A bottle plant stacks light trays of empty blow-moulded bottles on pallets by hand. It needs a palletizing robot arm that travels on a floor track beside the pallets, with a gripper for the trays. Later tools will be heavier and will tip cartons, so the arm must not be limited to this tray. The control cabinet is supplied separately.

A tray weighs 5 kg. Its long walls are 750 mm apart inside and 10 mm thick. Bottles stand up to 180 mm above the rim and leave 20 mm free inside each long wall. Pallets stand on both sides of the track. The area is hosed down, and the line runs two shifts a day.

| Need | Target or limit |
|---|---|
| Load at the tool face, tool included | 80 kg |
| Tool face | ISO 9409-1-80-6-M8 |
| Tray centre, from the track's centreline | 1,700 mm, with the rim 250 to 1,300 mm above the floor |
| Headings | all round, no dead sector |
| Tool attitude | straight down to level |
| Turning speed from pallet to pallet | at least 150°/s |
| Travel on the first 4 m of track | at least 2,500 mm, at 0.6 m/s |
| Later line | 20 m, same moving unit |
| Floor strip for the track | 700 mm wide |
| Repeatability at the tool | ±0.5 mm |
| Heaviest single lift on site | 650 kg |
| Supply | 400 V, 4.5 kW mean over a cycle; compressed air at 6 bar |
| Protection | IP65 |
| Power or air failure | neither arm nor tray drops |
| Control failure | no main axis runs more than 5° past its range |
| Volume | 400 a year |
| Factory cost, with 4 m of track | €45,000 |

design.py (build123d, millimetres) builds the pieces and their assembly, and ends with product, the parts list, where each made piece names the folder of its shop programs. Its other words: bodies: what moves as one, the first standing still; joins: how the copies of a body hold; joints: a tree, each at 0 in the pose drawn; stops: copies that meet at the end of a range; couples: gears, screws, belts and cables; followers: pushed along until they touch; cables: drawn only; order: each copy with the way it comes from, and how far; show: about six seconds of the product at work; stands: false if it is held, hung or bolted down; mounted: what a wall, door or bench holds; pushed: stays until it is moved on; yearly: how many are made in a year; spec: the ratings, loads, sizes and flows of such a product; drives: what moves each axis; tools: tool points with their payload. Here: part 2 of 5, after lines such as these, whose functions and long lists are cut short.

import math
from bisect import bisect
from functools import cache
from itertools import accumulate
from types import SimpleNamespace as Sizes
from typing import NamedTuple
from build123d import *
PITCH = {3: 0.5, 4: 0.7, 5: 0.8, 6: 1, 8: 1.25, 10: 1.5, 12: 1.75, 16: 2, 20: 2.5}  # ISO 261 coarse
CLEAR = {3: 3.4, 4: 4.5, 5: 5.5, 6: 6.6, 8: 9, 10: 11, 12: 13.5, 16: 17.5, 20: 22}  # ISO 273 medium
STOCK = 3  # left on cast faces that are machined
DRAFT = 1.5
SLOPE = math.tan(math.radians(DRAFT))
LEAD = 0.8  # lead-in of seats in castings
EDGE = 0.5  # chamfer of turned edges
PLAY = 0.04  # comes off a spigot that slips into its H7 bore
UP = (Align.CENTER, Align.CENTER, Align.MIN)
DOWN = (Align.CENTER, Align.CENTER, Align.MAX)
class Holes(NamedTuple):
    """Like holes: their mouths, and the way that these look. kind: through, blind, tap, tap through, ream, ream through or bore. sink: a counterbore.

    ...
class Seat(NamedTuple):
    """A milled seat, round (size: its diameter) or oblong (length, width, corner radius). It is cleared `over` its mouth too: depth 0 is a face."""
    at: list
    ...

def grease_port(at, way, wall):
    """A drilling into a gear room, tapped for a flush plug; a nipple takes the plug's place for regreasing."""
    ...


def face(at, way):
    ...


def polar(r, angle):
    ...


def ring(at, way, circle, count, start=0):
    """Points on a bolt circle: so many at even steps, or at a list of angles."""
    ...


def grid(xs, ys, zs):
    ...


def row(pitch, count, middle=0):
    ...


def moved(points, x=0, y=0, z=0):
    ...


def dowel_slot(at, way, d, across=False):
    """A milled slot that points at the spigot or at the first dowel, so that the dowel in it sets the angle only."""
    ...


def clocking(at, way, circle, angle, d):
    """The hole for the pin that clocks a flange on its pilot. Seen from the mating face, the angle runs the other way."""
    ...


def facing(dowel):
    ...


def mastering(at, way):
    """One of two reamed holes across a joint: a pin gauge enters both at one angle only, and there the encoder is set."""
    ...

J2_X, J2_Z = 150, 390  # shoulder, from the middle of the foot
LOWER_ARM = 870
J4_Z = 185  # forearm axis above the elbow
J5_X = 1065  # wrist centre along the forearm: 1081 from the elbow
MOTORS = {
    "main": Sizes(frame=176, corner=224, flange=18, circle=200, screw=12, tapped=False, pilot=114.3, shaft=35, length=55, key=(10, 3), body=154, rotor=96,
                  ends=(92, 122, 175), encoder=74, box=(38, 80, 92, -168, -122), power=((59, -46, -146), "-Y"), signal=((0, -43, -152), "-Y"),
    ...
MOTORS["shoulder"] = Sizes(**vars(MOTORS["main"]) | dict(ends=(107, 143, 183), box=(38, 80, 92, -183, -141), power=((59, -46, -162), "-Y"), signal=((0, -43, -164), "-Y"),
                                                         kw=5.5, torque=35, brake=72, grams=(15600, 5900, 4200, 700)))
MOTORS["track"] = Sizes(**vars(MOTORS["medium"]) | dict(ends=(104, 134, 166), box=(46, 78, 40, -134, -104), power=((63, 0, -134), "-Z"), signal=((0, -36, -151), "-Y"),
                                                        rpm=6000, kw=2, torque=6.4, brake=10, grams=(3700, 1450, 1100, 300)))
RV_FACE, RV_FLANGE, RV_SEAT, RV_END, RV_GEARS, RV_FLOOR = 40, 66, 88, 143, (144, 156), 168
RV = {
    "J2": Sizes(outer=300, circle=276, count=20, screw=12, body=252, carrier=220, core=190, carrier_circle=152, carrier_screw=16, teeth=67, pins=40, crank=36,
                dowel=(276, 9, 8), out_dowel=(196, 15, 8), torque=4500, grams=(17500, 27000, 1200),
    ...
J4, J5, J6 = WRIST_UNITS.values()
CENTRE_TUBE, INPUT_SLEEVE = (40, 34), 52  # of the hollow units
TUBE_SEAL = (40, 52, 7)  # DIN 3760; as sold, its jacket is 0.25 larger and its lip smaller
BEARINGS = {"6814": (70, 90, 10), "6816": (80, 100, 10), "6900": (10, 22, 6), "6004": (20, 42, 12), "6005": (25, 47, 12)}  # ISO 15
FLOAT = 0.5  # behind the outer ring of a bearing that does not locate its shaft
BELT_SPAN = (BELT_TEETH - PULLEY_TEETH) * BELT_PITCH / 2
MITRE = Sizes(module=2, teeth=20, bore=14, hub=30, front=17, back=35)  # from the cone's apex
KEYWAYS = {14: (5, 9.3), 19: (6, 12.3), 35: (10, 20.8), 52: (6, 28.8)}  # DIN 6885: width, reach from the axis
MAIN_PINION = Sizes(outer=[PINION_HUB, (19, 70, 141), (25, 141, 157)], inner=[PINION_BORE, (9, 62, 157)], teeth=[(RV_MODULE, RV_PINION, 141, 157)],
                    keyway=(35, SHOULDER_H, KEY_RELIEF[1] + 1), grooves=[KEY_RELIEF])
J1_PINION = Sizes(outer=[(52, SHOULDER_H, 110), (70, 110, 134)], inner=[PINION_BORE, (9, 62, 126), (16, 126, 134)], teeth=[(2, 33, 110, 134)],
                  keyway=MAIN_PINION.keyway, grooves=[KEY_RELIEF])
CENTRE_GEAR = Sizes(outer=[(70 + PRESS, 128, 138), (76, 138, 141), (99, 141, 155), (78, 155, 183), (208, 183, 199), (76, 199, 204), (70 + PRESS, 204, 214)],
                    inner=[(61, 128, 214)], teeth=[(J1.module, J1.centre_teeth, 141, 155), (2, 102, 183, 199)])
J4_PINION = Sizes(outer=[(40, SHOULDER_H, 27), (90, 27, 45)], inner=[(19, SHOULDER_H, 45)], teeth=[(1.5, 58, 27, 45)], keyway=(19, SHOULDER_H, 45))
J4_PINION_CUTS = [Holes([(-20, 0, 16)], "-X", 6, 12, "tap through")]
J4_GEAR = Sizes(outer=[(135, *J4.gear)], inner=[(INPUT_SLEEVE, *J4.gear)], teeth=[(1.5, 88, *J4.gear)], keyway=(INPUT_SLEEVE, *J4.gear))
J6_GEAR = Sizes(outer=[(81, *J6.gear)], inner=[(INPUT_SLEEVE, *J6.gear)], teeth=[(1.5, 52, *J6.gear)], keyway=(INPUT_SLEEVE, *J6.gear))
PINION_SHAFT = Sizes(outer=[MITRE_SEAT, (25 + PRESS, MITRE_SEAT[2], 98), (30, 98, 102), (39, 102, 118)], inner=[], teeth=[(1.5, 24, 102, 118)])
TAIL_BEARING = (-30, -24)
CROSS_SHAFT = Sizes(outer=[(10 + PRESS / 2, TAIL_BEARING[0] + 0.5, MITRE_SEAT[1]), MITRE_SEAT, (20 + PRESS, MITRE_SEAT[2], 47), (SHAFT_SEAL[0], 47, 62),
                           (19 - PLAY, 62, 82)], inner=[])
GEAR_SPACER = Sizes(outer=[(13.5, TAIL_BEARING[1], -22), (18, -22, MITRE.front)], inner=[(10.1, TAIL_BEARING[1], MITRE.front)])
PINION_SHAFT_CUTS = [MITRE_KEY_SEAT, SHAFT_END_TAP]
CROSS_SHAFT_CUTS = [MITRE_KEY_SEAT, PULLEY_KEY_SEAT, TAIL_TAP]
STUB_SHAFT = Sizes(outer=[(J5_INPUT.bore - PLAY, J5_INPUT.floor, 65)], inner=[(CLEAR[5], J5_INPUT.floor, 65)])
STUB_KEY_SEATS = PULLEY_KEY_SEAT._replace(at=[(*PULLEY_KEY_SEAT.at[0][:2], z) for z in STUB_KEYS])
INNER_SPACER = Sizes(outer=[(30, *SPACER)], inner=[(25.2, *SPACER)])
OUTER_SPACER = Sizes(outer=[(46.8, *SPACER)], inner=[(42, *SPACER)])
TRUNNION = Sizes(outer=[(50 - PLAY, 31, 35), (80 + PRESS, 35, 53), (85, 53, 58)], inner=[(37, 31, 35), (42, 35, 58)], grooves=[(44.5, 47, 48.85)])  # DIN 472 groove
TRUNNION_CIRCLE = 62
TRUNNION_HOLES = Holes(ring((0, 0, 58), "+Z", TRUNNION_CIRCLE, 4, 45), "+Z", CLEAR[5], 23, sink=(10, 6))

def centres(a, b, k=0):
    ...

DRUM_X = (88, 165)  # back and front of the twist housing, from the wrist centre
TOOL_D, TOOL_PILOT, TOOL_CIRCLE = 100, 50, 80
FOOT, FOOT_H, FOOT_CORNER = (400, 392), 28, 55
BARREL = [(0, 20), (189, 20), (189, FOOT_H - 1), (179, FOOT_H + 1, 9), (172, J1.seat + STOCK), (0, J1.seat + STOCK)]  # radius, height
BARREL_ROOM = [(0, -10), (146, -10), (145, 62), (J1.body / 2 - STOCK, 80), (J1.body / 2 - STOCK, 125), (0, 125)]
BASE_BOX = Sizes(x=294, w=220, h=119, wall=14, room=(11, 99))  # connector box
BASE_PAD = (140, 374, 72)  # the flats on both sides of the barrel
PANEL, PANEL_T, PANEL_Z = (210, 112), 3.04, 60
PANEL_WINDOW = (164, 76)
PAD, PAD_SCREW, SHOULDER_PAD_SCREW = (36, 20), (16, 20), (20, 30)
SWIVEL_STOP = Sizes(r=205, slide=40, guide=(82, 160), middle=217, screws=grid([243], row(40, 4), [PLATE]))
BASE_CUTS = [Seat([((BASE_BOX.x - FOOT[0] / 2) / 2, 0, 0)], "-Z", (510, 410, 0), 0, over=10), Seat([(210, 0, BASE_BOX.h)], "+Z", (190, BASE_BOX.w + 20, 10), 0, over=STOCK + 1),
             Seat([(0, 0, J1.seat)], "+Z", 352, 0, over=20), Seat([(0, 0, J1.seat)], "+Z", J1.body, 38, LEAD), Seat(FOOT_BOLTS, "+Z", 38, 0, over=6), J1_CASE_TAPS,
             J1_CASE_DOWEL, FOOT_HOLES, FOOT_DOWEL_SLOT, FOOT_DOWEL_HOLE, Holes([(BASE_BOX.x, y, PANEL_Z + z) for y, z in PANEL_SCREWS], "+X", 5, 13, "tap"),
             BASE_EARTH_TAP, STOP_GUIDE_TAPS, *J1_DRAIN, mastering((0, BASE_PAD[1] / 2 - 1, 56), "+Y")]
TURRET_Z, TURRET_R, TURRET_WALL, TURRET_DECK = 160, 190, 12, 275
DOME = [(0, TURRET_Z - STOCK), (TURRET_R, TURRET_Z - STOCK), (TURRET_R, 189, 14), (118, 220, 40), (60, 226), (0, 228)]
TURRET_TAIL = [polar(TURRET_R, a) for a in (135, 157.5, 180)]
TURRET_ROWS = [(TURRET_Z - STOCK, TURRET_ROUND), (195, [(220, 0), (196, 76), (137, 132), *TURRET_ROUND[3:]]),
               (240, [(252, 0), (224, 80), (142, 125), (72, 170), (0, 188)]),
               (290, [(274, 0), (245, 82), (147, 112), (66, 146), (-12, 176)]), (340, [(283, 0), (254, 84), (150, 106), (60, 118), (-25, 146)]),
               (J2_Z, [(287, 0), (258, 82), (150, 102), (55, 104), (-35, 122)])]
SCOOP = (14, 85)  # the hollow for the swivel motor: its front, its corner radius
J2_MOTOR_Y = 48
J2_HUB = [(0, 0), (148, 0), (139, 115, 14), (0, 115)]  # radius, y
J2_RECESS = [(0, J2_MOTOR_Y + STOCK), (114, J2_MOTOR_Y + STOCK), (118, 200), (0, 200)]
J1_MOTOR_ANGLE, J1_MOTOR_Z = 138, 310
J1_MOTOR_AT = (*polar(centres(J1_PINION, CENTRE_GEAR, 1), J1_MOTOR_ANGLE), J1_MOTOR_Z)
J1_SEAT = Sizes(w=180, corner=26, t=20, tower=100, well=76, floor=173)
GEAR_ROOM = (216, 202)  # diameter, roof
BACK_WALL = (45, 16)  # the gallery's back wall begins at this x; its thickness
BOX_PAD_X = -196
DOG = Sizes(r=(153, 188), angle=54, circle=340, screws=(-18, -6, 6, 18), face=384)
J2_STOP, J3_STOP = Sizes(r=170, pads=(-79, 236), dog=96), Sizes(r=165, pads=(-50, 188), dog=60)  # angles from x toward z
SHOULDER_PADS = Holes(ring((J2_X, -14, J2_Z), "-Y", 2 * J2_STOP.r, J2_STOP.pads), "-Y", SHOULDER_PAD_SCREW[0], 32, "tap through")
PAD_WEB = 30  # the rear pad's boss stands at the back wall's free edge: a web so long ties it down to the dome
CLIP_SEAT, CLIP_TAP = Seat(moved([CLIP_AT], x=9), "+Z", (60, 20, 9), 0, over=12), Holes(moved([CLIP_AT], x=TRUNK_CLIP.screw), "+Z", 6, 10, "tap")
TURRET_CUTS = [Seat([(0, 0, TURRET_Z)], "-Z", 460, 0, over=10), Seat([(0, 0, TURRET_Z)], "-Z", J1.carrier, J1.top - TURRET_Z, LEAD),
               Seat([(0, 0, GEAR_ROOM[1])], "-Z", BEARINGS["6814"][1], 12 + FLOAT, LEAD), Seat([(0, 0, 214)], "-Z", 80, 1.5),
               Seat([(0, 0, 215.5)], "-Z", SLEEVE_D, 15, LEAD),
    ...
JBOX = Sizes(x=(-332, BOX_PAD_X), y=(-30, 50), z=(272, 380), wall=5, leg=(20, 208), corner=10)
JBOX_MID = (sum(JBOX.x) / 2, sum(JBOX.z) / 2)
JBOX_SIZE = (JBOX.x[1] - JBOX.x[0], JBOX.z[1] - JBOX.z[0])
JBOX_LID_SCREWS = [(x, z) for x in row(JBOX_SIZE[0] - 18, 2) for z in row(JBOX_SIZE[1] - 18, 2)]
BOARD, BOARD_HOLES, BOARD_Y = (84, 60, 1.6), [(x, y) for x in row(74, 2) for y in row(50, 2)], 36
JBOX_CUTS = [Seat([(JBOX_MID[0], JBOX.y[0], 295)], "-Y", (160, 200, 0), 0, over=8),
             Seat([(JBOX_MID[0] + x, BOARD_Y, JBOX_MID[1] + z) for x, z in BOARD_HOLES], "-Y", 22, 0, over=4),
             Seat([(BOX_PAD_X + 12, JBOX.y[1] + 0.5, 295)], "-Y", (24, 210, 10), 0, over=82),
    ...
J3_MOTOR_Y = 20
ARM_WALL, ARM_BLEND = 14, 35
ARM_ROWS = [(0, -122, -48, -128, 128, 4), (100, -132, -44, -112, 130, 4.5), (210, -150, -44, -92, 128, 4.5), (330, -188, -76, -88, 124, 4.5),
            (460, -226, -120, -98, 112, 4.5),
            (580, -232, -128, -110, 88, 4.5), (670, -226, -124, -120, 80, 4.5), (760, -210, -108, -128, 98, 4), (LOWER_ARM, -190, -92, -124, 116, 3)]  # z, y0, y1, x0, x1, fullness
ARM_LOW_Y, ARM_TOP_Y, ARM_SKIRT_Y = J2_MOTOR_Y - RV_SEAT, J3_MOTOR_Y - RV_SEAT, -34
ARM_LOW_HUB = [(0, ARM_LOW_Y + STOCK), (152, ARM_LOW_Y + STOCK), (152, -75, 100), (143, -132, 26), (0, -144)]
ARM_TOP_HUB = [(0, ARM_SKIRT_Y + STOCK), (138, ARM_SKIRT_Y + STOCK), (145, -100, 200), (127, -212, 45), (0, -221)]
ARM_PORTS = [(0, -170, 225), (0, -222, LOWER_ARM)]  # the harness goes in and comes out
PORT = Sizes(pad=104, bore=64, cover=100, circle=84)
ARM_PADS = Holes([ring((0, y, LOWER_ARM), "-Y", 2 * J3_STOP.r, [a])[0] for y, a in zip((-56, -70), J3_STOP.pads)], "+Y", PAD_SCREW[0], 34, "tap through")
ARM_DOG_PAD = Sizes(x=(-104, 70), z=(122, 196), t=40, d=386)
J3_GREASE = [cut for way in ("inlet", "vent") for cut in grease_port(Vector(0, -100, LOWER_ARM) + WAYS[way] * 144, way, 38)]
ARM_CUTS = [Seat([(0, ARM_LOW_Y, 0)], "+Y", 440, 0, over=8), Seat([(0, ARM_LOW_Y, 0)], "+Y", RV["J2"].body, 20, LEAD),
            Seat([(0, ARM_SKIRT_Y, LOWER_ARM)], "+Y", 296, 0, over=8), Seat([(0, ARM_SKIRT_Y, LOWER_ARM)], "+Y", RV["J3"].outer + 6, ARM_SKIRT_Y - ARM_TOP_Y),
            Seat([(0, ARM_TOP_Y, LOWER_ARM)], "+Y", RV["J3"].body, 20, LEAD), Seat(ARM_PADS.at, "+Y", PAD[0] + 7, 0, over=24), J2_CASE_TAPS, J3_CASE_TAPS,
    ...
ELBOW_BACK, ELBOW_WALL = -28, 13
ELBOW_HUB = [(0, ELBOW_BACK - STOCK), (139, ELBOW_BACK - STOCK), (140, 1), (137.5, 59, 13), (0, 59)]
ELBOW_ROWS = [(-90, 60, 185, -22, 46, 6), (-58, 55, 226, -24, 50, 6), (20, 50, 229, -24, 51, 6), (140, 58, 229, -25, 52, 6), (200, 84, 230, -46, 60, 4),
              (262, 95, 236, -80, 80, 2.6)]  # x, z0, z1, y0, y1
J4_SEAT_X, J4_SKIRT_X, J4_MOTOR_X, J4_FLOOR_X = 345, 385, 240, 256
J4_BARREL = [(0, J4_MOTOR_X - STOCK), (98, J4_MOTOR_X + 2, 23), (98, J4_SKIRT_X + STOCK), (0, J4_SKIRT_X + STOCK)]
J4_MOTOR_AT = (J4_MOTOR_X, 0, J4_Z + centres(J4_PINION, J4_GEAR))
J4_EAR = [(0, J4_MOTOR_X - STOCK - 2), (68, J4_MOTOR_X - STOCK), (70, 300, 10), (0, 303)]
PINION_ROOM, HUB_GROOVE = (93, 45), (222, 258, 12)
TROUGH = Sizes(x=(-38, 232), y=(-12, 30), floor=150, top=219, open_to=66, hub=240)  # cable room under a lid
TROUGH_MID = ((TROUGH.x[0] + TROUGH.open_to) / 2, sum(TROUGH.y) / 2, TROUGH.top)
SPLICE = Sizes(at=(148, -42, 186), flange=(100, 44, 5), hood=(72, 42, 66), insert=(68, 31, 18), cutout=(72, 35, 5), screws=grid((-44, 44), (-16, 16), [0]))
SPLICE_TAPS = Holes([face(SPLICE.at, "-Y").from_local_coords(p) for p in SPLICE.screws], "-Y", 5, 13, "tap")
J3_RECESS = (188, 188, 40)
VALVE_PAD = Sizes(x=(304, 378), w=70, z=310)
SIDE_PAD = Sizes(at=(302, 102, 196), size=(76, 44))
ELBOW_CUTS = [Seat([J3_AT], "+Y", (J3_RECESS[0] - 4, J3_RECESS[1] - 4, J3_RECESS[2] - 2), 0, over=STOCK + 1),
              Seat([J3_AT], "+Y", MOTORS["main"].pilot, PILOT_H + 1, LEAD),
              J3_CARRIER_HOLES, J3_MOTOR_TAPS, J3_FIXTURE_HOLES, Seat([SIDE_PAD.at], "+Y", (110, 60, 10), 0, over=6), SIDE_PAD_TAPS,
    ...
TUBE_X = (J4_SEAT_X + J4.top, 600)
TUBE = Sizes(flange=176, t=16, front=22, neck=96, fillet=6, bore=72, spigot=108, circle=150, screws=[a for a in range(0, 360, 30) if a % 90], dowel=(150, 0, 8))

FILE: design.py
FOREARM_TUBE = Sizes(outer=[(J4.pilot - PLAY, TUBE_X[0] - 4, TUBE_X[0]), (TUBE.flange, TUBE_X[0], TUBE_X[0] + TUBE.t),
                            (TUBE.neck, TUBE_X[0] + TUBE.t, TUBE_X[1] - TUBE.front),
                            (TUBE.flange, TUBE_X[1] - TUBE.front, TUBE_X[1]), (TUBE.spigot - PLAY, TUBE_X[1], TUBE_X[1] + 4)],
                     inner=[(TUBE.bore, TUBE_X[0] - 4, TUBE_X[1] + 4)])
TUBE_REAR_HOLES = Holes(ring((0, 0, TUBE_X[0]), "-Z", J4.out_circle, J4.out_at), "-Z", CLEAR[8], TUBE.t)
TUBE_DOWELS = [clocking((0, 0, TUBE_X[0]), "-Z", *facing(J4.out_dowel)), clocking((0, 0, TUBE_X[1]), "+Z", *TUBE.dowel)]
# The driver reaches the rear screws through the front flange, and the front screws through the root of the wrist's fork
TUBE_CUTS = [TUBE_REAR_HOLES, Holes(ring((0, 0, TUBE_X[1]), "+Z", J4.out_circle, J4.out_at), "+Z", 14, TUBE.front),
             Holes(ring((0, 0, TUBE_X[1]), "+Z", TUBE.circle, TUBE.screws), "+Z", 10, TUBE.front, "tap through"), *TUBE_DOWELS,
             mastering((0, -TUBE.flange / 2, TUBE_X[0] + TUBE.t / 2), "-Y")]
BODY_FLANGE = Sizes(t=25, opening=TUBE.spigot - 2 * STOCK, face=172)
BODY_FLANGE_HOLES = Holes(ring((TUBE_X[1], 0, 0), "-X", TUBE.circle, TUBE.screws), "-X", CLEAR[10], BODY_FLANGE.t)
SHELL = Sizes(t=1.52, angle=178, length=TUBE_X[1] - TUBE_X[0] - 2, screws=(-45, 45), screw_z=(TUBE_X[0] + TUBE.t / 2, TUBE_X[1] - TUBE.t / 2), tap=11)
BODY_ROWS = [(TUBE_X[1] - STOCK, -89, 89, -89, 89, 2), (645, -105, 105, -107, 107, 2.9), (700, -110, 110, -113, 113, 3.7), (780, -106, 106, -113, 113, 3.8),
             (840, -88, 88, -112, 112, 3.8), (910, -46, 46, -108, 108, 4)]  # x, z0, z1, y0, y1
BODY_WALL, FORK_ROOT, FORK_IN, FORK_OUT, BAY_Y = 9, 850, 96, 116, 100
WRIST_MOTOR_Z = 47
BELT_ANGLE = math.degrees(math.asin(WRIST_MOTOR_Z / BELT_SPAN))
WRIST_MOTOR_X = J5_X - BELT_SPAN * math.cos(math.radians(BELT_ANGLE))
CHEEK_R = (61, 80)  # round the motor, round the bend axis
HEEL = Sizes(r=60, top=115, foot=88, back=32)  # a sloping shoulder that carries each cheek round its motor's seat into the rear flange. top, foot: y
BAY = Sizes(x=(644, 784), corner=20, sill=64, room=(628, 838), hose_hole=44)
TENSION = 4  # the wrist motors slide in slots to tighten the belts
COVER = Sizes(r=(60, 76), h=30, wall=4, edge=10, boss=15, gasket=22,
              screws=[(x, s * y) for x, y in ((62, 47), (190, 52), (312, 58)) for s in (-1, 1)] + [(BELT_SPAN + 61, 0)])
COVER_HOLES = Holes([(x, y, COVER.h) for x, y in COVER.screws], "+Z", CLEAR[5], COVER.h, sink=(10, 10))
COVER_CUTS = [Seat([(BELT_SPAN / 2 + 10, 0, 0)], "-Z", (540, 180, 0), 0, over=8), COVER_HOLES]
# On each cheek: origin on the motor's axis, x along the belt, z outward. The first drives the twist, the second the bend.
CHEEKS = [Rot(turn, 0, 0) * face((WRIST_MOTOR_X, FORK_OUT, WRIST_MOTOR_Z), "+Y").location * Rot(0, 0, BELT_ANGLE) for turn in (0, 180)]
WRIST_MOTOR_SCREWS = [ring(cheek.position, way, MOTORS["small"].circle, 4, 45) for cheek, way in zip(CHEEKS, ("+Y", "-Y"))]
MOTOR_SCREW_SINK, SMALL_WASHER = 8, (6.4, 11, 1.6)  # ISO 7092
J5_CARRIER_HOLES = Holes(ring((J5_X, -FORK_OUT, 0), "-Y", J5.out_circle, J5.out_at), "-Y", CLEAR[8], FORK_OUT - FORK_IN, sink=(17, 11))
J5_FIXTURE_HOLES = Holes(ring((J5_X, -FORK_OUT, 0), "-Y", 78, 4, 67.5), "-Y", 5, FORK_OUT - FORK_IN)  # the cheek is screwed down through these
J5_CARRIER_DOWEL = clocking((J5_X, -FORK_OUT, 0), "-Y", *J5.out_dowel)._replace(depth=FORK_OUT - FORK_IN, kind="ream through")
J5_MASTERING = (58, -35)  # x, z from the wrist centre: a pin goes through the cheek into the housing
J5_MASTERING_HOLE = Holes([(J5_X + J5_MASTERING[0], FORK_OUT, J5_MASTERING[1])], "+Y", 6, FORK_OUT - FORK_IN, "ream through")
# The cover has a boss at each screw, and one more that presses the gasket shut over that hole
COVER_BOSSES = [*COVER.screws, tuple(Plane(CHEEKS[0]).to_local_coords(Vector(J5_MASTERING_HOLE.at[0])))[:2]]
WRIST_BODY_CUTS = [Seat([(TUBE_X[1], 0, 0)], "-X", 190, 0, over=8), Seat([(TUBE_X[1], 0, 0)], "-X", TUBE.spigot, 5, LEAD),
                   Seat([(TUBE_X[1] + BODY_FLANGE.t, 0, 0)], "+X", BODY_FLANGE.face, 0, over=8), dowel_slot([(TUBE_X[1], TUBE.dowel[0] / 2, 0)], "-X", TUBE.dowel[2]),
                   *[cut for cheek, screws, way, s in zip(CHEEKS, WRIST_MOTOR_SCREWS, ("+Y", "-Y"), (1, -1)) for cut in (
                       Seat([(890, s * FORK_OUT, 0)], way, (530, 240, 0), 0, over=8),
                       Seat([cheek.position], way, (80.4 + TENSION, 80.4, 40.2), FORK_OUT - BAY_Y + 4),
                       Seat(screws, way, (11.6 + TENSION, 11.6, 5.8), MOTOR_SCREW_SINK), Seat(moved(screws, y=-s * MOTOR_SCREW_SINK), way, (7 + TENSION, 7, 3.5), 13),
                       Holes([(cheek * Pos(x, y)).position for x, y in COVER.screws], way, 5, 12, "tap"),
                       Seat([(WRIST_MOTOR_X, s * BAY_Y, s * WRIST_MOTOR_Z)], "-Y" if s > 0 else "+Y", MOTORS["small"].corner + TENSION + 6, 0, over=13))],
                   Seat([(J5_X, -FORK_IN, 0)], "+Y", J5.output + 6, 0, over=6),
                   Seat([(J5_X, FORK_OUT, 0)], "+Y", BEARINGS["6816"][1], FORK_OUT - BAY_Y + FLOAT, LEAD), Seat([(J5_X, BAY_Y, 0)], "+Y", 96, 5),
                   Seat([(J5_X, -FORK_OUT, 0)], "-Y", J5.pilot, 24, LEAD)]
WRIST_BODY_HOLES = [J5_CARRIER_HOLES, J5_CARRIER_DOWEL, BODY_FLANGE_HOLES, Holes(ring((FORK_ROOT + 2, 0, 0), "+X", TUBE.circle, TUBE.screws), "+X", 14, 40),
                    J5_MASTERING_HOLE]

# ---------------------------------------------------------------- wrist housing: origin in the wrist centre, x toward the flange
SHAFT_Y = centres(PINION_SHAFT, J6_GEAR)
DRUM = [(0, DRUM_X[0]), (90, DRUM_X[0], 11), (90, DRUM_X[1] + STOCK), (0, DRUM_X[1] + STOCK)]
DRUM_FLOOR = 98
J5_SEAT_Y, TRUNNION_Y = J5.top - FORK_IN, SHAFT_Y + MITRE.back
FAR_EAR, NEAR_EAR = Sizes(r=78, y=-30, root=52), Sizes(r=44, y=26, root=44, web=70, rib=60)
J5_CASE_TAPS = Holes(ring((0, J5_SEAT_Y, 0), "-Y", J5.circle, J5.count, J5.start), "-Y", 6, 15, "tap")
J6_CASE_TAPS = Holes(ring((DRUM_X[1], 0, 0), "+X", J6.circle, J6.count, J6.start), "+X", 6, 15, "tap")
KEEPER_TAPS = Holes(ring((DRUM_FLOOR, SHAFT_Y, 0), "+X", 58, [110, 250]), "+X", 5, 11, "tap")  # washers here hold the shaft's bearings
SENSOR = Sizes(at=(128, 30, 92), size=(76, 66, 44), screws=[(-22, 0), (22, 0)])
SENSOR_TAPS = Holes([(SENSOR.at[0] + x, SENSOR.at[1] + y, SENSOR.at[2]) for x, y in SENSOR.screws], "+Z", 5, 12, "tap")
J6_GREASE = [*grease_port((110, 0, -90), "-Z", 22), *grease_port((110, -90, 0), "-Y", 22),  # the spur gears' room
             *grease_port((-44, SHAFT_Y, 0), "-X", 20), *grease_port((0, SHAFT_Y, -44), "-Z", 20)]  # the mitre gears' room
TAIL_BOSS = (36, 14)  # round the cross shaft's small bearing: diameter, y
J5_CASE_DOWEL, J6_CASE_DOWEL = clocking((0, J5_SEAT_Y, 0), "-Y", *J5.dowel), clocking((DRUM_X[1], 0, 0), "+X", *J6.dowel)
WRIST_HOUSING_CUTS = [Seat([(DRUM_X[1], 0, 0)], "+X", 220, 0, over=8), Seat([(DRUM_X[1], 0, 0)], "+X", J6.body, J6.back + 2, LEAD),
                      Seat([(120, 0, 0)], "+X", 138, 120 - DRUM_FLOOR),
                      Seat([(DRUM_FLOOR, 0, 0)], "+X", TUBE_SEAL[1], TUBE_SEAL[2], LEAD), Seat([(DRUM_FLOOR - TUBE_SEAL[2], 0, 0)], "+X", CENTRE_TUBE[0] + 3, 5),
                      Holes([(DRUM_X[1], SHAFT_Y, 0)], "+X", 44, DRUM_X[1], "blind"),
                      Holes([(DRUM_X[1], SHAFT_Y, 0)], "+X", BEARINGS["6005"][1], DRUM_X[1] - MITRE.back, "bore"), J6_CASE_TAPS, KEEPER_TAPS,
                      Seat([(0, J5_SEAT_Y, 0)], "-Y", 164, 0, over=8), Seat([(0, J5_SEAT_Y, 0)], "-Y", J5.body, J5.back + 3, LEAD), J5_CASE_TAPS,
                      Seat([(0, TRUNNION_Y, 0)], "+Y", 100, 0, over=8), Seat([(0, TRUNNION_Y, 0)], "+Y", 50, MITRE.back - TAIL_BEARING[1], LEAD),
                      Seat([(0, SHAFT_Y + TAIL_BEARING[1], 0)], "+Y", BEARINGS["6900"][1], 13, LEAD),
                      Holes(ring((0, TRUNNION_Y, 0), "+Y", TRUNNION_CIRCLE, 4, 45), "+Y", 5, 15, "tap"), SENSOR_TAPS, *J6_GREASE, J5_CASE_DOWEL, J6_CASE_DOWEL,
                      mastering((J5_MASTERING[0], NEAR_EAR.web, J5_MASTERING[1]), "+Y")]

# ---------------------------------------------------------------- tray clamp: origin on the tool face, z up
# A blade goes down inside each long wall of the tray, and a jaw pinches the wall against it.
HEAD_T, HEAD_SPIGOT, HOSE_HOLE = 14, 6, 16
# Slotted profile 80 x 80, slot 8. slot: half width, depth. room: an eighth of its hollow
SPINE = Sizes(length=740, w=80, pitch=40, core=6.8, slot=[(4, 0), (4, 4.5), (10, 4.5), (10, 7), (4, 12.5)], room=[(7.5, 34), (7.5, 32), (13.5, 26), (13.5, 13.5)])
SPINE_Z, SPINE_LOW = -HEAD_T - SPINE.w / 2, -HEAD_T - SPINE.w
THICK_WASHER = (8.4, 28, 4)  # spans a slot, and bears over the profile's webs
MANIFOLD = Sizes(size=(40, 40, 19), screws=(-15, 15))
HEAD_HOLES = Holes(ring((0, 0, 0), "+Z", TOOL_CIRCLE, (60, 120, 240, 300)), "+Z", CLEAR[8], HEAD_T)
HEAD_CUTS = [HEAD_HOLES, dowel_slot([(0, TOOL_CIRCLE / 2, 0)], "+Z", 8, across=True)._replace(depth=9)]
SPINE_HOLES = Holes(moved(HEAD_HOLES.at, z=SPINE_LOW), "-Z", CLEAR[8], SPINE.w)
MANIFOLD_TAPS = Holes(grid([0], MANIFOLD.screws, [SPINE_LOW]), "-Z", 5, 6, "tap through")
SPINE_CUTS = [SPINE_HOLES, MANIFOLD_TAPS, Holes([(0, 0, SPINE_LOW)], "-Z", HOSE_HOLE, SPINE.w),
              *[Holes(grid(row(SPINE.pitch, 2), [y], row(SPINE.pitch, 2, SPINE_Z)), way, 8, 22, "tap") for y, way in zip(row(SPINE.length, 2), ("-Y", "+Y"))]]
# On each end of the spine: x across, y up from the tool face, z outward
UPRIGHT = Sizes(w=125, t=12, y=(-328, 8))
BLADE = Sizes(size=(564, 128), t=6.35, y=-321)
CYLINDER = Sizes(size=(112, 48), length=62.5, bore=32, rod=14, stroke=25, guides=(20, 78), yoke=(110, 44, 12), gap=10, holes=(96, 34), ports=(12, 50), y=-301)
YOKE_END = CYLINDER.length + CYLINDER.gap + CYLINDER.stroke + CYLINDER.yoke[2]
AIR_THREAD, AIR_ELBOW = (9.73, 0.907, 5.5), (13, 20)  # G1/8: diameter, pitch, length; the outlet's height and reach
UPRIGHT_SCREWS = Holes(grid(row(SPINE.pitch, 2), row(SPINE.pitch, 2, SPINE_Z), [UPRIGHT.t]), "+Z", CLEAR[8], UPRIGHT.t)
CYLINDER_TAPS = Holes(grid(*[row(pitch, 2) for pitch in CYLINDER.holes], [0]), "-Z", 8, 16, "blind")
CYLINDER_SCREWS = Holes(moved(CYLINDER_TAPS.at, y=CYLINDER.y), "-Z", CLEAR[8], UPRIGHT.t)
UPRIGHT_CUTS = [UPRIGHT_SCREWS, CYLINDER_SCREWS, Holes(grid(row(36, 3), [-22], [UPRIGHT.t]), "+Z", CLEAR[6], UPRIGHT.t)]  # with a row of spare holes
# The jaw hangs under the cylinder's yoke and reaches back under its body; shut, it stops 1 short of the blade
JAW = Sizes(size=(70, 34, 16), length=YOKE_END + UPRIGHT.t - CYLINDER.stroke - 1, relief=6, screws=(-10, 10))
YOKE_TAPS = Holes(grid(JAW.screws, [-CYLINDER.yoke[1] / 2], [YOKE_END - CYLINDER.yoke[2] / 2]), "-Y", 6, 12, "blind")
JAW_HEEL = 6  # behind the yoke, as a wall for the screws
JAW_HOLES = Holes(grid(JAW.screws, [-JAW.size[1] / 2], [JAW.length - CYLINDER.yoke[2] / 2]), "-Y", CLEAR[6], JAW.size[1], sink=(12, 9))
JAW_RELIEF = Seat([(0, JAW.size[1] / 2, JAW.length / 2 - 16)], "+Y", (110, JAW.length, 10), JAW.relief)


# ================================================================ ways of modelling
def revolved(profile, at=(0, 0, 0), way="+Z", arc=360):
    """A profile of (radius, height) turned about the way through at; a third number rounds that corner."""
    plane = face(at, way)
    with BuildPart() as part:
        with BuildSketch(Plane(origin=at, x_dir=plane.x_dir, z_dir=-plane.y_dir)) as outline:
            with BuildLine():
                Polyline(*[p[:2] for p in profile], close=True)
            make_face()
            for r, z, radius in (p for p in profile if len(p) == 3):
                fillet(outline.vertices().sort_by_distance((r, z))[0], radius)
        revolve(axis=Axis(at, plane.z_dir), revolution_arc=arc)
    return part.part


def rod(d, z0, z1, at=(0, 0, 0), way="+Z", bore=0):
    return revolved([(bore / 2, z0), (d / 2, z0), (d / 2, z1), (bore / 2, z1)], at, way)


def slab(size, z0, z1, at=(0, 0, 0), way="+Z", draft=0):
    """An oblong (length, width, corner radius) drawn from z0 to z1 along the way; with draft it narrows from z0 on."""
    length, width, corner = size
    with BuildPart() as part:
        with BuildSketch(face(at, way).offset(z0)):
            RectangleRounded(length, width, corner) if corner else Rectangle(length, width)
        extrude(amount=z1 - z0, taper=draft)
    return part.part


def brick(xs, ys, zs):
    return slab((xs[1] - xs[0], ys[1] - ys[0], 0), *zs, at=(sum(xs) / 2, sum(ys) / 2, 0))


def drilled_depth(holes):
    """How deep the drill goes at its full diameter."""
    return holes.depth + (3 * PITCH[holes.d] if holes.kind == "tap" else 0)


def core_drill(holes):
    """The drill that goes before a tap or a reamer."""
    return round(holes.d - PITCH[holes.d] + 0.01, 1) if "tap" in holes.kind else holes.d - 0.1 if "ream" in holes.kind else holes.d


def cutter(cut):
    """What one hole or seat takes away, its mouth at the origin."""
    with BuildPart() as tool:
        if isinstance(cut, Holes):
            with Locations((0, 0, 1)):
                Cylinder(cut.d / 2, cut.depth + 1, align=DOWN)
                if cut.sink[0]:
                    Cylinder(cut.sink[0] / 2, cut.sink[1] + 1, align=DOWN)
            if cut.kind == "tap":
                Cylinder(core_drill(cut) / 2, drilled_depth(cut), align=DOWN)
        else:
            with BuildSketch(Plane.XY.offset(-cut.depth)):
                if not isinstance(cut.size, tuple):
                    Circle(cut.size / 2)
                elif 2 * cut.size[2] == min(cut.size[:2]):
                    SlotOverall(max(cut.size[:2]), min(cut.size[:2]), rotation=90 * (cut.size[1] > cut.size[0]))
                else:
                    RectangleRounded(*cut.size) if cut.size[2] else Rectangle(*cut.size[:2])
            extrude(amount=cut.depth + cut.over)
            if cut.lead:
                Cone(cut.size / 2, cut.size / 2 + cut.lead, cut.lead, align=DOWN)
    return tool.part


def machine(cuts):
    """Takes seats and holes out of the part that is being built."""
    for cut in cuts:
        tool = cutter(cut)
        with Locations(*[face(p, cut.way) for p in cut.at]):
            add(tool, mode=Mode.SUBTRACT)


def contour(steps, side):
    """Steps of a turned piece as (radius, z), each standing edge chamfered. side: 1 outside, -1 in a bore."""
    points = []
    for k, (d, z0, z1) in enumerate(steps):
        r = d / 2
        before, after = (not 0 <= j < len(steps) or side * (d - steps[j][0]) > 3 * EDGE for j in (k - 1, k + 1))
        points += [(r - side * EDGE, z0), (r, z0 + EDGE)] if before else [(r, z0)]
        points += [(r, z1 - EDGE), (r - side * EDGE, z1)] if after else [(r, z1)]
    return points


def gear_outline(module, teeth):
    """Involute teeth of 20 degrees, one of them on +x, thinned for backlash."""
    pitch = module * teeth / 2
    base, tip, root = pitch * math.cos(math.radians(20)), pitch + module, pitch - 1.25 * module
    involute = lambda r: math.tan(a := math.acos(min(base / r, 1))) - a
    half = lambda r: math.degrees((math.pi * module / 2 - backlash(module)) / (2 * pitch) + involute(pitch) - involute(r))
    low = max(base, root)
    middle = (low + tip) / 2
    edges, step = [], 360 / teeth
    for a in (step * k for k in range(teeth)):
        for s in (-1, 1):
            edges.append(Edge.make_three_point_arc(*[polar(r, a + s * half(r)) for r in (low, middle, tip)]))
            if low > root:
                edges.append(Edge.make_line(polar(root, a + s * half(low)), polar(low, a + s * half(low))))
        edges.append(Edge.make_line(polar(tip, a - half(tip)), polar(tip, a + half(tip))))
        edges.append(Edge.make_line(polar(root, a + half(low)), polar(root, a + step - half(low))))
    with BuildSketch() as outline:
        add(Face(Wire(edges)))
    return outline.sketch


def backlash(module):
    return 0.06 * module


def toothed(module, teeth, z0, z1):
    outline = gear_outline(module, teeth)
    with BuildPart() as wheel:
        with BuildSketch(Plane.XY.offset(z0)):
            add(outline)
        extrude(amount=z1 - z0)
    return wheel.part


def keyway(bore, z0, z1):
    width, reach = KEYWAYS[bore]
    return brick((0, reach), (-width / 2, width / 2), (z0, z1))


def turned(piece, cuts=()):
    """A turned piece from its steps, with its grooves, teeth, keyway and holes."""
    outer = contour(piece.outer, 1)
    inner = contour(piece.inner, -1) or [(0, outer[0][1]), (0, outer[-1][1])]
    with BuildPart() as part:
        add(revolved(outer + inner[::-1]))
        for groove in getattr(piece, "grooves", []):
            add(rod(*groove), mode=Mode.SUBTRACT)
        for module, teeth, z0, z1 in getattr(piece, "teeth", []):
            outline = gear_outline(module, teeth)
            with BuildSketch(Plane.XY.offset(z0)):
                Circle(module * (teeth / 2 + 2))
                add(outline, mode=Mode.SUBTRACT)
            extrude(amount=z1 - z0, mode=Mode.SUBTRACT)
        if hasattr(piece, "keyway"):
            add(keyway(*piece.keyway), mode=Mode.SUBTRACT)
        machine(cuts)
    return part.part


def section(order, along, w0, w1, h0, h1, fullness):
    """One outline of a sculpted link: w0 to w1 wide on the mould's parting, h0 to h1 across it, leaning in by the draft. order names the three axes."""
    point = lambda *values: Vector(*[values[order.index(axis)] for axis in "XYZ"])
    middle, half, edges = (w0 + w1) / 2, (w1 - w0) / 2, []
    for high in (h1, h0):
        lean = SLOPE * abs(high)
        turns = [k * math.pi / 400 for k in range(401)]
        rise = [math.sin(t) ** (2 / fullness) if 0 < k < 400 else 0 for k, t in enumerate(turns)]
        fine = [point(along, middle + (half - lean * r) * math.copysign(abs(math.cos(t)) ** (2 / fullness), math.cos(t)), high * r) for t, r in zip(turns, rise)]
        run = [0, *accumulate((b - a).length for a, b in zip(fine, fine[1:]))]
        spots = [(bisect(run, s := run[-1] * k / 12) - 1, s) for k in range(1, 12)]
        points = [fine[0], *(fine[i] + (fine[i + 1] - fine[i]) * ((s - run[i]) / (run[i + 1] - run[i])) for i, s in spots), fine[-1]]
        ways = [point(0, -lean, way * high).normalized() * (run[-1] / 12) for way in (1, -1)]
        edges.append(Edge.make_spline(points, ways, parameters=list(range(13)), scale=False))
    return Wire(edges)


def sculpted(order, rows, wall=0, span=None, count=14):
    """A smooth solid through rows, taken at even steps on curves that never overshoot them. With wall and span: the room inside it."""
    rates = [[(v - u) / (b[0] - a[0]) for u, v in zip(a, b)] for a, b in zip(rows, rows[1:])]
    slopes = [rates[0], *([2 * p * q / (p + q) if p * q > 0 else 0 for p, q in zip(a, b)] for a, b in zip(rates, rates[1:])), rates[-1]]
    first, last = span or (rows[0][0], rows[-1][0])
    outlines = []
    for i in range(count):
        s = first + (last - first) * i / (count - 1)
        k = min(bisect([r[0] for r in rows], s), len(rows) - 1) - 1
        h = rows[k + 1][0] - rows[k][0]
        t = (s - rows[k][0]) / h
        r = [(1 + 2 * t) * (1 - t) ** 2 * a + t * (1 - t) ** 2 * h * p + t * t * (3 - 2 * t) * b + t * t * (t - 1) * h * q for a, b, p,
             q in zip(rows[k], rows[k + 1], slopes[k], slopes[k + 1])]
        outlines.append(section(order, s, r[1] + wall, r[2] - wall, r[3] + wall, r[4] - wall, r[5]))
    return Solid.make_loft(outlines)


def belt_outline(r0, r1):
    """Two circles a belt's span apart, and their tangents."""
    angle = 90 + math.degrees(math.asin((r1 - r0) / BELT_SPAN))
    a, b = Vector(polar(r0, angle)), Vector(polar(r1, angle)) + Vector(BELT_SPAN, 0)
    with BuildSketch() as outline:
        with BuildLine():
            ThreePointArc(a, (-r0, 0), (a.X, -a.Y))
            Line((a.X, -a.Y), (b.X, -b.Y))
            ThreePointArc((b.X, -b.Y), (BELT_SPAN + r1, 0), b)
            Line(b, a)
        make_face()
    return outline.sketch


def sector(r0, r1, angle):
    """A piece of a ring, about +x."""
    with BuildSketch() as outline:
        Circle(r1)
        Circle(r0, mode=Mode.SUBTRACT)
        Polygon((0, 0), polar(2 * r1, -angle / 2), polar(2 * r1, angle / 2), align=None, mode=Mode.INTERSECT)
        fillet([v for v in outline.vertices() if abs(v.Y) > 1], 3)
    return outline.sketch


def plate(size, t, corner, holes=(), at=(0, 0)):
    """A flat cut plate. holes: (points, diameter), ..."""
    with BuildPart() as part:
        with BuildSketch():
            with Locations(at):
                RectangleRounded(*size, corner)
            for points, d in holes:
                with Locations(*[tuple(p)[:2] for p in points]):
                    Circle(d / 2, mode=Mode.SUBTRACT)
        extrude(amount=t)
    return part.part


def finished(blank, cuts, rooms=()):
    """A blank, less the rooms that its cores leave, less what is machined."""
    with BuildPart() as part:
        add(blank)
        for room in rooms:
            add(room, mode=Mode.SUBTRACT)
        machine(cuts)
    return part.part


# ================================================================ castings: the skin, the cored rooms, the machined piece
@cache
def base_skin():
    with BuildPart() as skin:
        with BuildSketch(Plane.XY.offset(-STOCK)) as foot:
            Rectangle(*FOOT)
            chamfer(foot.vertices(), FOOT_CORNER - 15)
            fillet(foot.vertices(), 30)
        extrude(amount=FOOT_H + STOCK, taper=3)
        fillet(skin.edges().group_by(Axis.Z)[-1], 4)
        add(revolved(BARREL))
        for size, top, at in (((*BASE_PAD[:2], 14), BASE_PAD[2], 0), ((BASE_BOX.x - 96, BASE_BOX.w, 16), BASE_BOX.h + STOCK, BASE_BOX.x / 2 + 52)):
            boss = slab(size, -STOCK, top, (at, 0, 0), draft=DRAFT)
            add(boss.fillet(7, boss.edges().group_by(Axis.Z)[-1]))
    return skin.part


@cache
def base_rooms():
    with BuildPart() as room:
        add(revolved(BARREL_ROOM))
        add(slab((PANEL_WINDOW[0], 50, 12), 120, 200, (0, 0, 36), "+X"))
        add(slab((BASE_BOX.w - 2 * BASE_BOX.wall, BASE_BOX.room[1] - BASE_BOX.room[0], 12), 186, BASE_BOX.x - 18, (0, 0, sum(BASE_BOX.room) / 2), "+X"))
        add(slab((*PANEL_WINDOW, 12), 200, BASE_BOX.x, (0, 0, PANEL_Z), "+X"))
        add(brick((BASE_BOX.x, BASE_BOX.x + 10), (-115, 115), (-STOCK, 126)))  # the core forms the panel's face
    return [room.part]


def make_base():
    return finished(base_skin(), BASE_CUTS, base_rooms())


def turret_half(inset=0):
    """The turret's near half, rising from the round skirt into the shoulder, less the scoop in which the swivel motor stands."""
    back = -1 if inset else 0
    with BuildPart() as half:
        for z, points in TURRET_ROWS:
            line = [Vector(p) - Vector(p[0] - min(max(p[0], 0), z - TURRET_Z + STOCK) * 0.8, p[1]).normalized() * inset * 1.15 for p in points + TURRET_TAIL]
            line[0], line[-1] = Vector(line[0].X, back), Vector(line[-1].X, back)
            with BuildSketch(Plane.XY.offset(z)):
                with BuildLine():
                    add(Edge.make_spline(line, [Vector(-2, 75), Vector(-2, -75)], parameters=[0, 1, 2, 3, 4, 6, 7, 8], scale=False))
                    Line(line[-1], line[0])
                make_face()
        loft()
        for y, ease in ((-5, 0), (205, 210 * SLOPE)):
            with BuildSketch(Plane.XZ.offset(-y)):
                with Locations((SCOOP[0] + inset + ease - 4, TURRET_DECK + 4 - inset - ease)):
                    RectangleRounded(400, 400, SCOOP[1] + inset, align=(Align.MAX, Align.MIN))
        loft(mode=Mode.SUBTRACT)
    return half.part


def backed(width, corner, z0, z1):
    """A block about the swivel motor's axis that runs back to the parting."""
    x, y, _ = J1_MOTOR_AT
    ease = (y + width / 2) * SLOPE
    with BuildPart() as block:
        with BuildSketch(Plane.XY.offset(z0)) as outline:
            Polygon((x - width / 2 - ease, 0), (x + width / 2 + ease, 0), (x + width / 2, y + width / 2), (x - width / 2, y + width / 2), align=None)
            fillet(outline.vertices().group_by(Axis.Y)[-1], corner)
        extrude(amount=z1 - z0)
    return block.part


def shoulder_bosses():
    r, rear = PAD[0] / 2 + 1, SHOULDER_PADS.at[1]
    bosses = [revolved([(0, y - STOCK), (r, y - STOCK), (r + 0.5, 0), (r, BACK_WALL[1] + 2), (0, BACK_WALL[1] + 2)], (x, 0, z), "+Y") for x, y, z in SHOULDER_PADS.at]
    return bosses + [slab((PAD[0], PAD_WEB, 0), 0, height, (rear.X, 0, rear.Z - PAD_WEB / 2), way, DRAFT) for way, height in (("-Y", -rear.Y - 1), ("+Y", BACK_WALL[1]))]


@cache
def turret_skin():
    with BuildPart() as skin:
        add(turret_half())
        add(revolved(DOME, arc=180), rotation=(0, 0, 180))
        for y, ease in ((32, 0), (TURRET_R, TURRET_R * SLOPE)):  # room for the lower arm, reaching down
            with BuildSketch(Plane.XZ.offset(y)):
                Polygon((170 - ease, 150), (210, 150), (210, 230), (103 - ease, 230), align=None)
        loft(ruled=True, mode=Mode.SUBTRACT)
        add(revolved(J2_HUB, (J2_X, 0, J2_Z), "+Y"))
        add(revolved(J2_RECESS, (J2_X, 0, J2_Z), "+Y"), mode=Mode.SUBTRACT)
        add(revolved([(0, -1), (32, -1), (35, 60), (0, 60)], (J2_X, 0, J2_Z), "+Y"), mode=Mode.SUBTRACT)
        add(backed(J1_SEAT.tower, J1_SEAT.tower / 2 - 1, TURRET_DECK - 5, J1_MOTOR_Z - 5))
        add(backed(J1_SEAT.w, J1_SEAT.corner, J1_MOTOR_Z - J1_SEAT.t, J1_MOTOR_Z + STOCK))
        add(slab((28, 58, 5), 0, 50, (BOX_PAD_X + 10, 0, 236), "+Y", DRAFT))
        for way in ("+Y", "-Y"):
            add(slab((56, 40, 6), 0, 22, (SWIVEL_STOP.r - 7, 0, TURRET_Z + 16), way, DRAFT))
        for boss in shoulder_bosses():
            add(boss)
    return skin.part


@cache
def turret_rooms():
    axis = (*J1_MOTOR_AT[:2], 0)
    with BuildPart() as gears:
        add(rod(GEAR_ROOM[0], TURRET_Z - 10, GEAR_ROOM[1]))
        add(rod(J1_SEAT.well, J1_SEAT.floor, J1_MOTOR_Z + 10, axis))
    with BuildPart() as gallery:  # the cables' way under the deck, open to the far side
        add(turret_half(TURRET_WALL))
        add(revolved([(0, 100), (230, 100), (230, 196), (180, 196), *[(r, z + 1) for r, z, *_ in DOME[3:]]]), mode=Mode.SUBTRACT)
        add(rod(272, -5, 200, (J2_X, 0, J2_Z), "+Y"), mode=Mode.SUBTRACT)
        add(brick((-60, 320), (-5, 200), (305, 400)), mode=Mode.SUBTRACT)
        add(brick((BACK_WALL[0], 320), (-5, BACK_WALL[1]), (150, 400)), mode=Mode.SUBTRACT)
        add(rod(J1_SEAT.tower, 150, 400, axis), mode=Mode.SUBTRACT)
        for boss in shoulder_bosses():
            add(boss, mode=Mode.SUBTRACT)
        add(slab((76, 34, 12), 235, 290, (J2_X - 15, 74, 0)))
    return [gears.part, gallery.part, rod(RV["J2"].carrier - 2 * STOCK, -1, J2_MOTOR_Y - RV_FACE - STOCK, (J2_X, 0, J2_Z), "+Y")]


def make_turret():
    return finished(turret_skin(), [*TURRET_CUTS, CLIP_SEAT, CLIP_TAP], turret_rooms())


@cache
def junction_box_rooms():
    at, (y0, y1) = (JBOX_MID[0], 0, JBOX_MID[1]), JBOX.y
    with BuildPart() as room:
        with BuildSketch(face(at, "+Y").offset(y0 - STOCK)) as mouth:
            Rectangle(JBOX_SIZE[0] - 2 * JBOX.wall - 2, JBOX_SIZE[1] - 2 * JBOX.wall - 2)
            with Locations(*JBOX_LID_SCREWS):
                RectangleRounded(16, 16, 6, mode=Mode.SUBTRACT)
        extrude(amount=y1 - y0 + STOCK - JBOX.wall, taper=DRAFT)
        for x, z in BOARD_HOLES:
            add(revolved([(0, BOARD_Y - 2), (4.5, BOARD_Y - 2), (6, y1), (0, y1)], (at[0] + x, 0, at[2] + z), "+Y"), mode=Mode.SUBTRACT)
    return [room.part]

@cache
def junction_box_skin():
    at, (y0, y1) = (JBOX_MID[0], 0, JBOX_MID[1]), JBOX.y
    with BuildPart() as skin:
        add(slab((JBOX_SIZE[0] + 4, JBOX_SIZE[1] + 4, JBOX.corner), y0 - STOCK, y1, (at[0] + 2, 0, at[2] - 2), "+Y", DRAFT))
        fillet(skin.edges().group_by(Axis.Y)[-1], 4)
        add(slab((JBOX.leg[0] + 8, 68, 4), y0 - STOCK, y1 - 1, (BOX_PAD_X - JBOX.leg[0] / 2, 0, JBOX.leg[1] + 34), "+Y", DRAFT))
    return skin.part


def make_junction_box():
    return finished(junction_box_skin(), JBOX_CUTS, junction_box_rooms())


def pad_boss(x, y, z):
    """A round-nosed boss under a pad, drawn from the parting."""
    r, thick, ease = PAD[0] / 2 + 1, ARM_PADS.depth + STOCK - 1, 2 * abs(x) * SLOPE
    with BuildPart() as boss:
        add(slab((thick + ease, 2 * r + ease, 4), 0, abs(x) + r, (0, y + STOCK - thick / 2, z), "+X" if x > 0 else "-X", DRAFT))
        with BuildSketch(face((x, y, z), "+Y")):
            Rectangle(2 * r, 3 * r, align=(Align.MIN if x > 0 else Align.MAX, Align.CENTER))
            Circle(r + 0.5, mode=Mode.SUBTRACT)
        extrude(amount=50, both=True, mode=Mode.SUBTRACT)
    return boss.part


@cache
def lower_arm_skin():
    with BuildPart() as skin:
        add(sculpted("ZYX", ARM_ROWS, count=20))
        add(revolved(ARM_TOP_HUB, (0, 0, LOWER_ARM), "+Y"))
        fillet(skin.edges(Select.NEW), ARM_BLEND)
        add(revolved(ARM_LOW_HUB, way="+Y"))
        for port in ARM_PORTS:
            add(revolved([(0, -36), (PORT.pad / 2 + 8, -36), (PORT.pad / 2, STOCK), (0, STOCK + 2)], port, "-Y"))
        for x, y, z in ARM_PADS.at:
            add(pad_boss(x, y, z))
        pad = ARM_DOG_PAD
        for end, way in zip(pad.x, ("-X", "+X")):
            add(slab((pad.t, pad.z[1] - pad.z[0], 4), 0, abs(end), (0, ARM_LOW_Y + 1.5 * STOCK - pad.t / 2, sum(pad.z) / 2), way, DRAFT) & rod(pad.d, 0, 100, way="-Y"))
    return skin.part


def reducer_room(unit, seat_y, z, mouth):
    """The cored cup for a shoulder or elbow reducer: stock at its pilot, clear behind it."""
    r, floor = unit.body / 2, seat_y - RV_FLOOR + RV_SEAT
    return revolved([(0, floor), (r - 10, floor), (r + 2, floor + 18), (r + 2, seat_y - 19), (r - STOCK, seat_y - 14), (r - STOCK, seat_y + STOCK), *mouth, (0, -20)],
                    (0, 0, z), "+Y")


@cache
def lower_arm_rooms():
    with BuildPart() as room:
        add(sculpted("ZYX", ARM_ROWS, ARM_WALL, (145, LOWER_ARM - 60), 16))
        add(revolved([(0, -207), (86, -203), (106, -192), (116, -170), (116, -150), (0, -150)], (0, 0, LOWER_ARM), "+Y"))
        add(revolved([(0, -159), (107, -159), (120, -140), (120, -112), (133, -98), (133, -60), (0, -60)], (0, 0, LOWER_ARM), "+Y"), mode=Mode.SUBTRACT)
        add(slab((300, 70, 12), 0, 32, (0, ARM_LOW_Y, 150), "-Y"), mode=Mode.SUBTRACT)  # wall behind the dog's screws
        for port in ARM_PORTS:
            add(rod(PORT.bore, -45, 10, port, "-Y"))
    skirt = RV["J3"].outer / 2
    return [room.part, reducer_room(RV["J2"], ARM_LOW_Y, 0, [(RV["J2"].body / 2 - STOCK, -20)]),
            reducer_room(RV["J3"], ARM_TOP_Y, LOWER_ARM, [(skirt, ARM_TOP_Y + STOCK), (skirt, -20)])]


def make_lower_arm():
    return finished(lower_arm_skin(), ARM_CUTS + J3_GREASE, lower_arm_rooms())


def draft_back(x):
    """Leans the back face of the part that is being built, at x, away from the parting."""
    with BuildSketch() as wedge:
        Polygon((x - 5, -100), (x + 0.1 + 100 * SLOPE, -100), (x + 0.1, 0), (x + 0.1 + 100 * SLOPE, 100), (x - 5, 100), align=None)
    extrude(wedge.sketch, amount=300, both=True, mode=Mode.SUBTRACT)


@cache
def elbow_housing_skin():
    with BuildPart() as barrel:
        add(revolved(J4_BARREL, (0, 0, J4_Z), "+X"))
        add(revolved(J4_EAR, (0, *J4_MOTOR_AT[1:]), "+X"))
        fillet(barrel.edges(Select.NEW), 8)
    seat = sector(DOG.r[0] - 20, DOG.r[1], DOG.angle + 2)
    with BuildPart() as skin:
        add(sculpted("XZY", ELBOW_ROWS, count=20))
        draft_back(ELBOW_ROWS[0][0])
        add(barrel.part)
        add(revolved(ELBOW_HUB, way="+Y"))
        with BuildSketch(face((0, -12, 0), "-Y")):
            add(seat, rotation=J3_STOP.dog)
        extrude(amount=STOCK - ELBOW_BACK - 12, taper=DRAFT)
        add(slab((SPLICE.flange[0] + 6, SPLICE.flange[1] + 6, 8), -30, STOCK, SPLICE.at, "-Y", DRAFT))
        for way in ("+Y", "-Y"):
            add(slab((VALVE_PAD.x[1] - 290, 50, 4), 0, VALVE_PAD.w / 2, ((VALVE_PAD.x[1] + 290) / 2, 0, VALVE_PAD.z - 23), way, DRAFT))
            add(slab((*SIDE_PAD.size, 8), 80, SIDE_PAD.at[1] + STOCK, (SIDE_PAD.at[0], 0, SIDE_PAD.at[2]), way, DRAFT))
        add(slab(J3_RECESS, J3_MOTOR_Y + STOCK, 70, way="+Y", draft=-3), mode=Mode.SUBTRACT)
        add(revolved([(0, -40), (89, -40), (88, -23), (33, -23), (32, 0), (34, 40), (0, 40)], way="+Y"), mode=Mode.SUBTRACT)
    return skin.part


@cache
def elbow_housing_rooms():
    with BuildPart() as gears:
        add(revolved([(0, J4_FLOOR_X), (67, J4_FLOOR_X), (72, J4_FLOOR_X + 5), (72, 304), (J4.body / 2 - STOCK, 309), (J4.body / 2 - STOCK, J4_SEAT_X + STOCK),
                      (J4.outer / 2 - 1, J4_SEAT_X + STOCK), (J4.outer / 2 - 1, 400), (0, 400)], (0, 0, J4_Z), "+X"))
        add(rod(PINION_ROOM[0] - 2 * STOCK, -8, PINION_ROOM[1], J4_MOTOR_AT, "+X"))
    width, (x0, x1) = TROUGH.y[1] - TROUGH.y[0], TROUGH.x
    with BuildPart() as trough:
        add(sculpted("XZY", ELBOW_ROWS, ELBOW_WALL, (ELBOW_ROWS[0][0] + ELBOW_WALL + 2, x1 - 6), 10))
        add(rod(TROUGH.hub, -60, 70, way="+Y"), mode=Mode.SUBTRACT)
        add(brick((-100, x1), (-70, 70), (TROUGH.top - 18, 250)), mode=Mode.SUBTRACT)
        add(slab((x1 - x0, width, 8), TROUGH.floor, TROUGH.top - 15, ((x0 + x1) / 2, TROUGH_MID[1], 0)))
        add(slab((TROUGH.open_to - x0, width, 8), TROUGH.floor, TROUGH.top + STOCK, (*TROUGH_MID[:2], 0)))
        add(brick((-90, TROUGH.open_to + 28), (-60, 70), (TROUGH.top + STOCK, TROUGH.top + 16)))  # the core's print
        for at in SPLICE_TAPS.at[2:]:  # bosses behind the connector's front screws
            add(rod(18, -20, 0, at, "-Y"), mode=Mode.SUBTRACT)
        add(slab(SPLICE.cutout, SPLICE.at[1], 20, SPLICE.at, "-Y"))
        add(rod(50, 190, x1 + 4, (0, 0, J4_Z), "+X"))
    pad = brick((VALVE_PAD.x[0], VALVE_PAD.x[1] + 2), (-40, 40), (VALVE_PAD.z, VALVE_PAD.z + 12))  # and this one the valves' pad
    return [gears.part, trough.part, pad, rod(HUB_GROOVE[1], -40, HUB_GROOVE[2], way="+Y", bore=HUB_GROOVE[0]) & brick((-150, 150), (-50, 50), (-150, 40))]


def make_elbow_housing():
    return finished(elbow_housing_skin(), ELBOW_CUTS, elbow_housing_rooms())


def shell_screws(lift=0):
    """Where the two forearm shells are screwed to the tube's flanges."""
    return [Rot(0, 0, side + a) * face((TUBE.flange / 2 + lift, 0, z), "+X").location for side in (90, 270) for a in SHELL.screws for z in SHELL.screw_z]


def make_forearm_tube():
    tap = cutter(Holes([], "+Z", 5, SHELL.tap, "tap"))
    with BuildPart() as tube:
        add(turned(FOREARM_TUBE))
        fillet([edge for edge in tube.edges().filter_by(GeomType.CIRCLE) if math.isclose(edge.radius, TUBE.neck / 2)], TUBE.fillet)
        machine(TUBE_CUTS)
        with Locations(*shell_screws()):
            add(tap, mode=Mode.SUBTRACT)
    return tube.part


def make_forearm_shell():
    r, z0 = TUBE.flange / 2, TUBE_X[0] + 1
    with BuildPart() as shell:
        with BuildSketch(Plane.XZ.rotated((0, 0, 90 - SHELL.angle / 2))):
            with Locations((r, z0)):
                Rectangle(SHELL.t, SHELL.length, align=Align.MIN)
        revolve(axis=Axis.Z, revolution_arc=SHELL.angle)
        with Locations(*shell_screws()[:4]):
            Cylinder(CLEAR[5] / 2, 10, mode=Mode.SUBTRACT)
    return shell.part


@cache
def wrist_body_skin():
    outline = belt_outline(*CHEEK_R)
    with BuildPart() as skin:
        add(sculpted("XZY", BODY_ROWS))
        for cheek in CHEEKS:
            with BuildSketch(Plane(cheek).offset(STOCK)):
                add(outline)
            with BuildSketch(Plane(cheek).offset(-FORK_OUT)):
                add(outline)
                offset(amount=(FORK_OUT + STOCK) * SLOPE)
            loft(ruled=True)
            for y, back in ((HEEL.top, 0), (HEEL.foot, HEEL.back), (0, HEEL.back)):
                with BuildSketch(Plane(cheek).offset(y - FORK_OUT)):
                    with Locations(polar(back, 180 - BELT_ANGLE)):
                        Circle(HEEL.r + (HEEL.top - y) * SLOPE)
            loft(ruled=True)
    return skin.part


@cache
def wrist_body_rooms():
    inside = BAY_Y - STOCK
    with BuildPart() as bay:
        add(sculpted("XZY", BODY_ROWS, BODY_WALL, BAY.room, 10))
        add(brick((600, 900), (2 - inside, inside - 2), (-150, 150)), mode=Mode.INTERSECT)
        add(slab((BAY.x[1] - BAY.x[0], 2 * inside, BAY.corner), -125, 125, (sum(BAY.x) / 2, 0, 0)))
        for way, side in (("+Y", -1), ("-Y", 1)):  # blunts the window's edge opposite each motor
            add(slab((BAY.x[1] - BAY.x[0] - 8, 2 * (125 - BAY.sill), 12), 60, 125, (sum(BAY.x) / 2, 0, side * 125), way))
        add(rod(BODY_FLANGE.opening, TUBE_X[1] - 10, BAY.x[0], way="+X"))
        add(rod(BAY.hose_hole, BAY.x[1], FORK_ROOT + 5, way="+X"))
    with BuildPart() as gap:
        add(slab((360, 2 * FORK_IN + 1, 30), -125, 125, (FORK_ROOT + 180, -0.5, 0)))
        add(rod(J5.output + 2, FORK_IN - STOCK, FORK_OUT, (J5_X, 0, 0), "-Y"), mode=Mode.SUBTRACT)
    return [bay.part, gap.part]


def make_wrist_body():
    return finished(wrist_body_skin(), [*WRIST_BODY_CUTS, *WRIST_BODY_HOLES, J5_FIXTURE_HOLES], wrist_body_rooms())


@cache
def belt_cover_rooms():
    inside = belt_outline(*[r - COVER.wall for r in COVER.r])
    with BuildPart() as room:
        with BuildSketch(Plane.XY.offset(-STOCK)):
            add(inside)
        extrude(amount=COVER.h + STOCK - COVER.wall, taper=3)
        fillet(room.edges().group_by(Axis.Z)[-1], COVER.edge - COVER.wall)
        with Locations(*[(x, y, -STOCK) for x, y in COVER_BOSSES]):
            Cone(COVER.boss / 2, COVER.boss / 2 + 1.5, COVER.h, align=UP, mode=Mode.SUBTRACT)
    return [room.part]


@cache
def belt_cover_skin():
    outside = belt_outline(*COVER.r)
    with BuildPart() as skin:
        with BuildSketch(Plane.XY.offset(-STOCK)):
            add(outside)
        extrude(amount=COVER.h + STOCK, taper=3)
        fillet(skin.edges().group_by(Axis.Z)[-1], COVER.edge)
    return skin.part


def make_belt_cover():
    return finished(belt_cover_skin(), COVER_CUTS, belt_cover_rooms())


def ear(r, root, y):
    """A round lug on the bend axis that runs into the drum, drawn from the parting out to y."""
    with BuildPart() as lug:
        for level, ease in ((0, abs(y) * SLOPE), (y, 0)):
            with BuildSketch(Plane.XZ.offset(-level)):
                with BuildLine():
                    x, z = polar(r + ease, 90 - math.degrees(math.atan2(r - root, DRUM_FLOOR)))
                    ThreePointArc((x, z), (-r - ease, 0), (x, -z))
                    Polyline((x, -z), (DRUM_FLOOR + 4, -root - ease), (DRUM_FLOOR + 4, root + ease), (x, z))
                make_face()
        loft(ruled=True)
    return lug.part


@cache
def wrist_housing_skin():
    with BuildPart() as skin:
        add(revolved(DRUM, way="+X"))
        draft_back(DRUM_X[0])
        add(rod(NEAR_EAR.rib, 0, DRUM_FLOOR, (0, SHAFT_Y, 0), "+X"))
        add(ear(FAR_EAR.r, FAR_EAR.root - 6, J5_SEAT_Y - STOCK))
        add(revolved([(0, -80), (J5.body / 2 - STOCK, -80), (J5.body / 2 - STOCK - 1.5, J5_SEAT_Y + J5.back), (0, J5_SEAT_Y + J5.back)], way="+Y"), mode=Mode.SUBTRACT)
        add(ear(NEAR_EAR.r, NEAR_EAR.root, NEAR_EAR.web))
        add(revolved([(0, 66), (NEAR_EAR.r - 1, 66), (NEAR_EAR.r - 2, TRUNNION_Y + STOCK), (0, TRUNNION_Y + STOCK)], way="+Y"))
        add(slab((64, 40, 4), 0, SENSOR.at[1] + 14, (SENSOR.at[0], 0, SENSOR.at[2] - 18), "+Y", DRAFT))
    return skin.part


@cache
def wrist_housing_rooms():
    gap = brick((-95, DRUM_X[0]), (FAR_EAR.y, NEAR_EAR.y), (-95, 95)) - rod(*TAIL_BOSS, NEAR_EAR.y, way="+Y")
    with BuildPart() as gears:
        add(rod(130, DRUM_FLOOR + STOCK, DRUM_X[1] + 10, way="+X"))
        add(rod(38, 0, DRUM_X[1] + 10, (0, SHAFT_Y, 0), "+X"))
        add(rod(44, SHAFT_Y - 18, TRUNNION_Y + 10, way="+Y"))
    return [gap, gears.part, brick((92, 164), (0, 48), (SENSOR.at[2], SENSOR.at[2] + 12))]


def make_wrist_housing():
    return finished(wrist_housing_skin(), WRIST_HOUSING_CUTS, wrist_housing_rooms())


# ================================================================ turned pieces
def make_main_pinion():
    return turned(MAIN_PINION)


def make_swivel_pinion():
    return turned(J1_PINION)


def make_centre_gear():
    return turned(CENTRE_GEAR)


def make_roll_pinion():
    return turned(J4_PINION, J4_PINION_CUTS)


def make_roll_gear():
    return turned(J4_GEAR)


def make_twist_gear():
    return turned(J6_GEAR)


def make_pinion_shaft():
    return turned(PINION_SHAFT, PINION_SHAFT_CUTS)


def make_cross_shaft():
    return turned(CROSS_SHAFT, CROSS_SHAFT_CUTS)


def make_gear_spacer():
    return turned(GEAR_SPACER)


def make_stub_shaft():
    return turned(STUB_SHAFT, [STUB_KEY_SEATS])


def make_inner_spacer():
    return turned(INNER_SPACER)


def make_outer_spacer():
    return turned(OUTER_SPACER)


def make_trunnion():
    return turned(TRUNNION, [TRUNNION_HOLES])
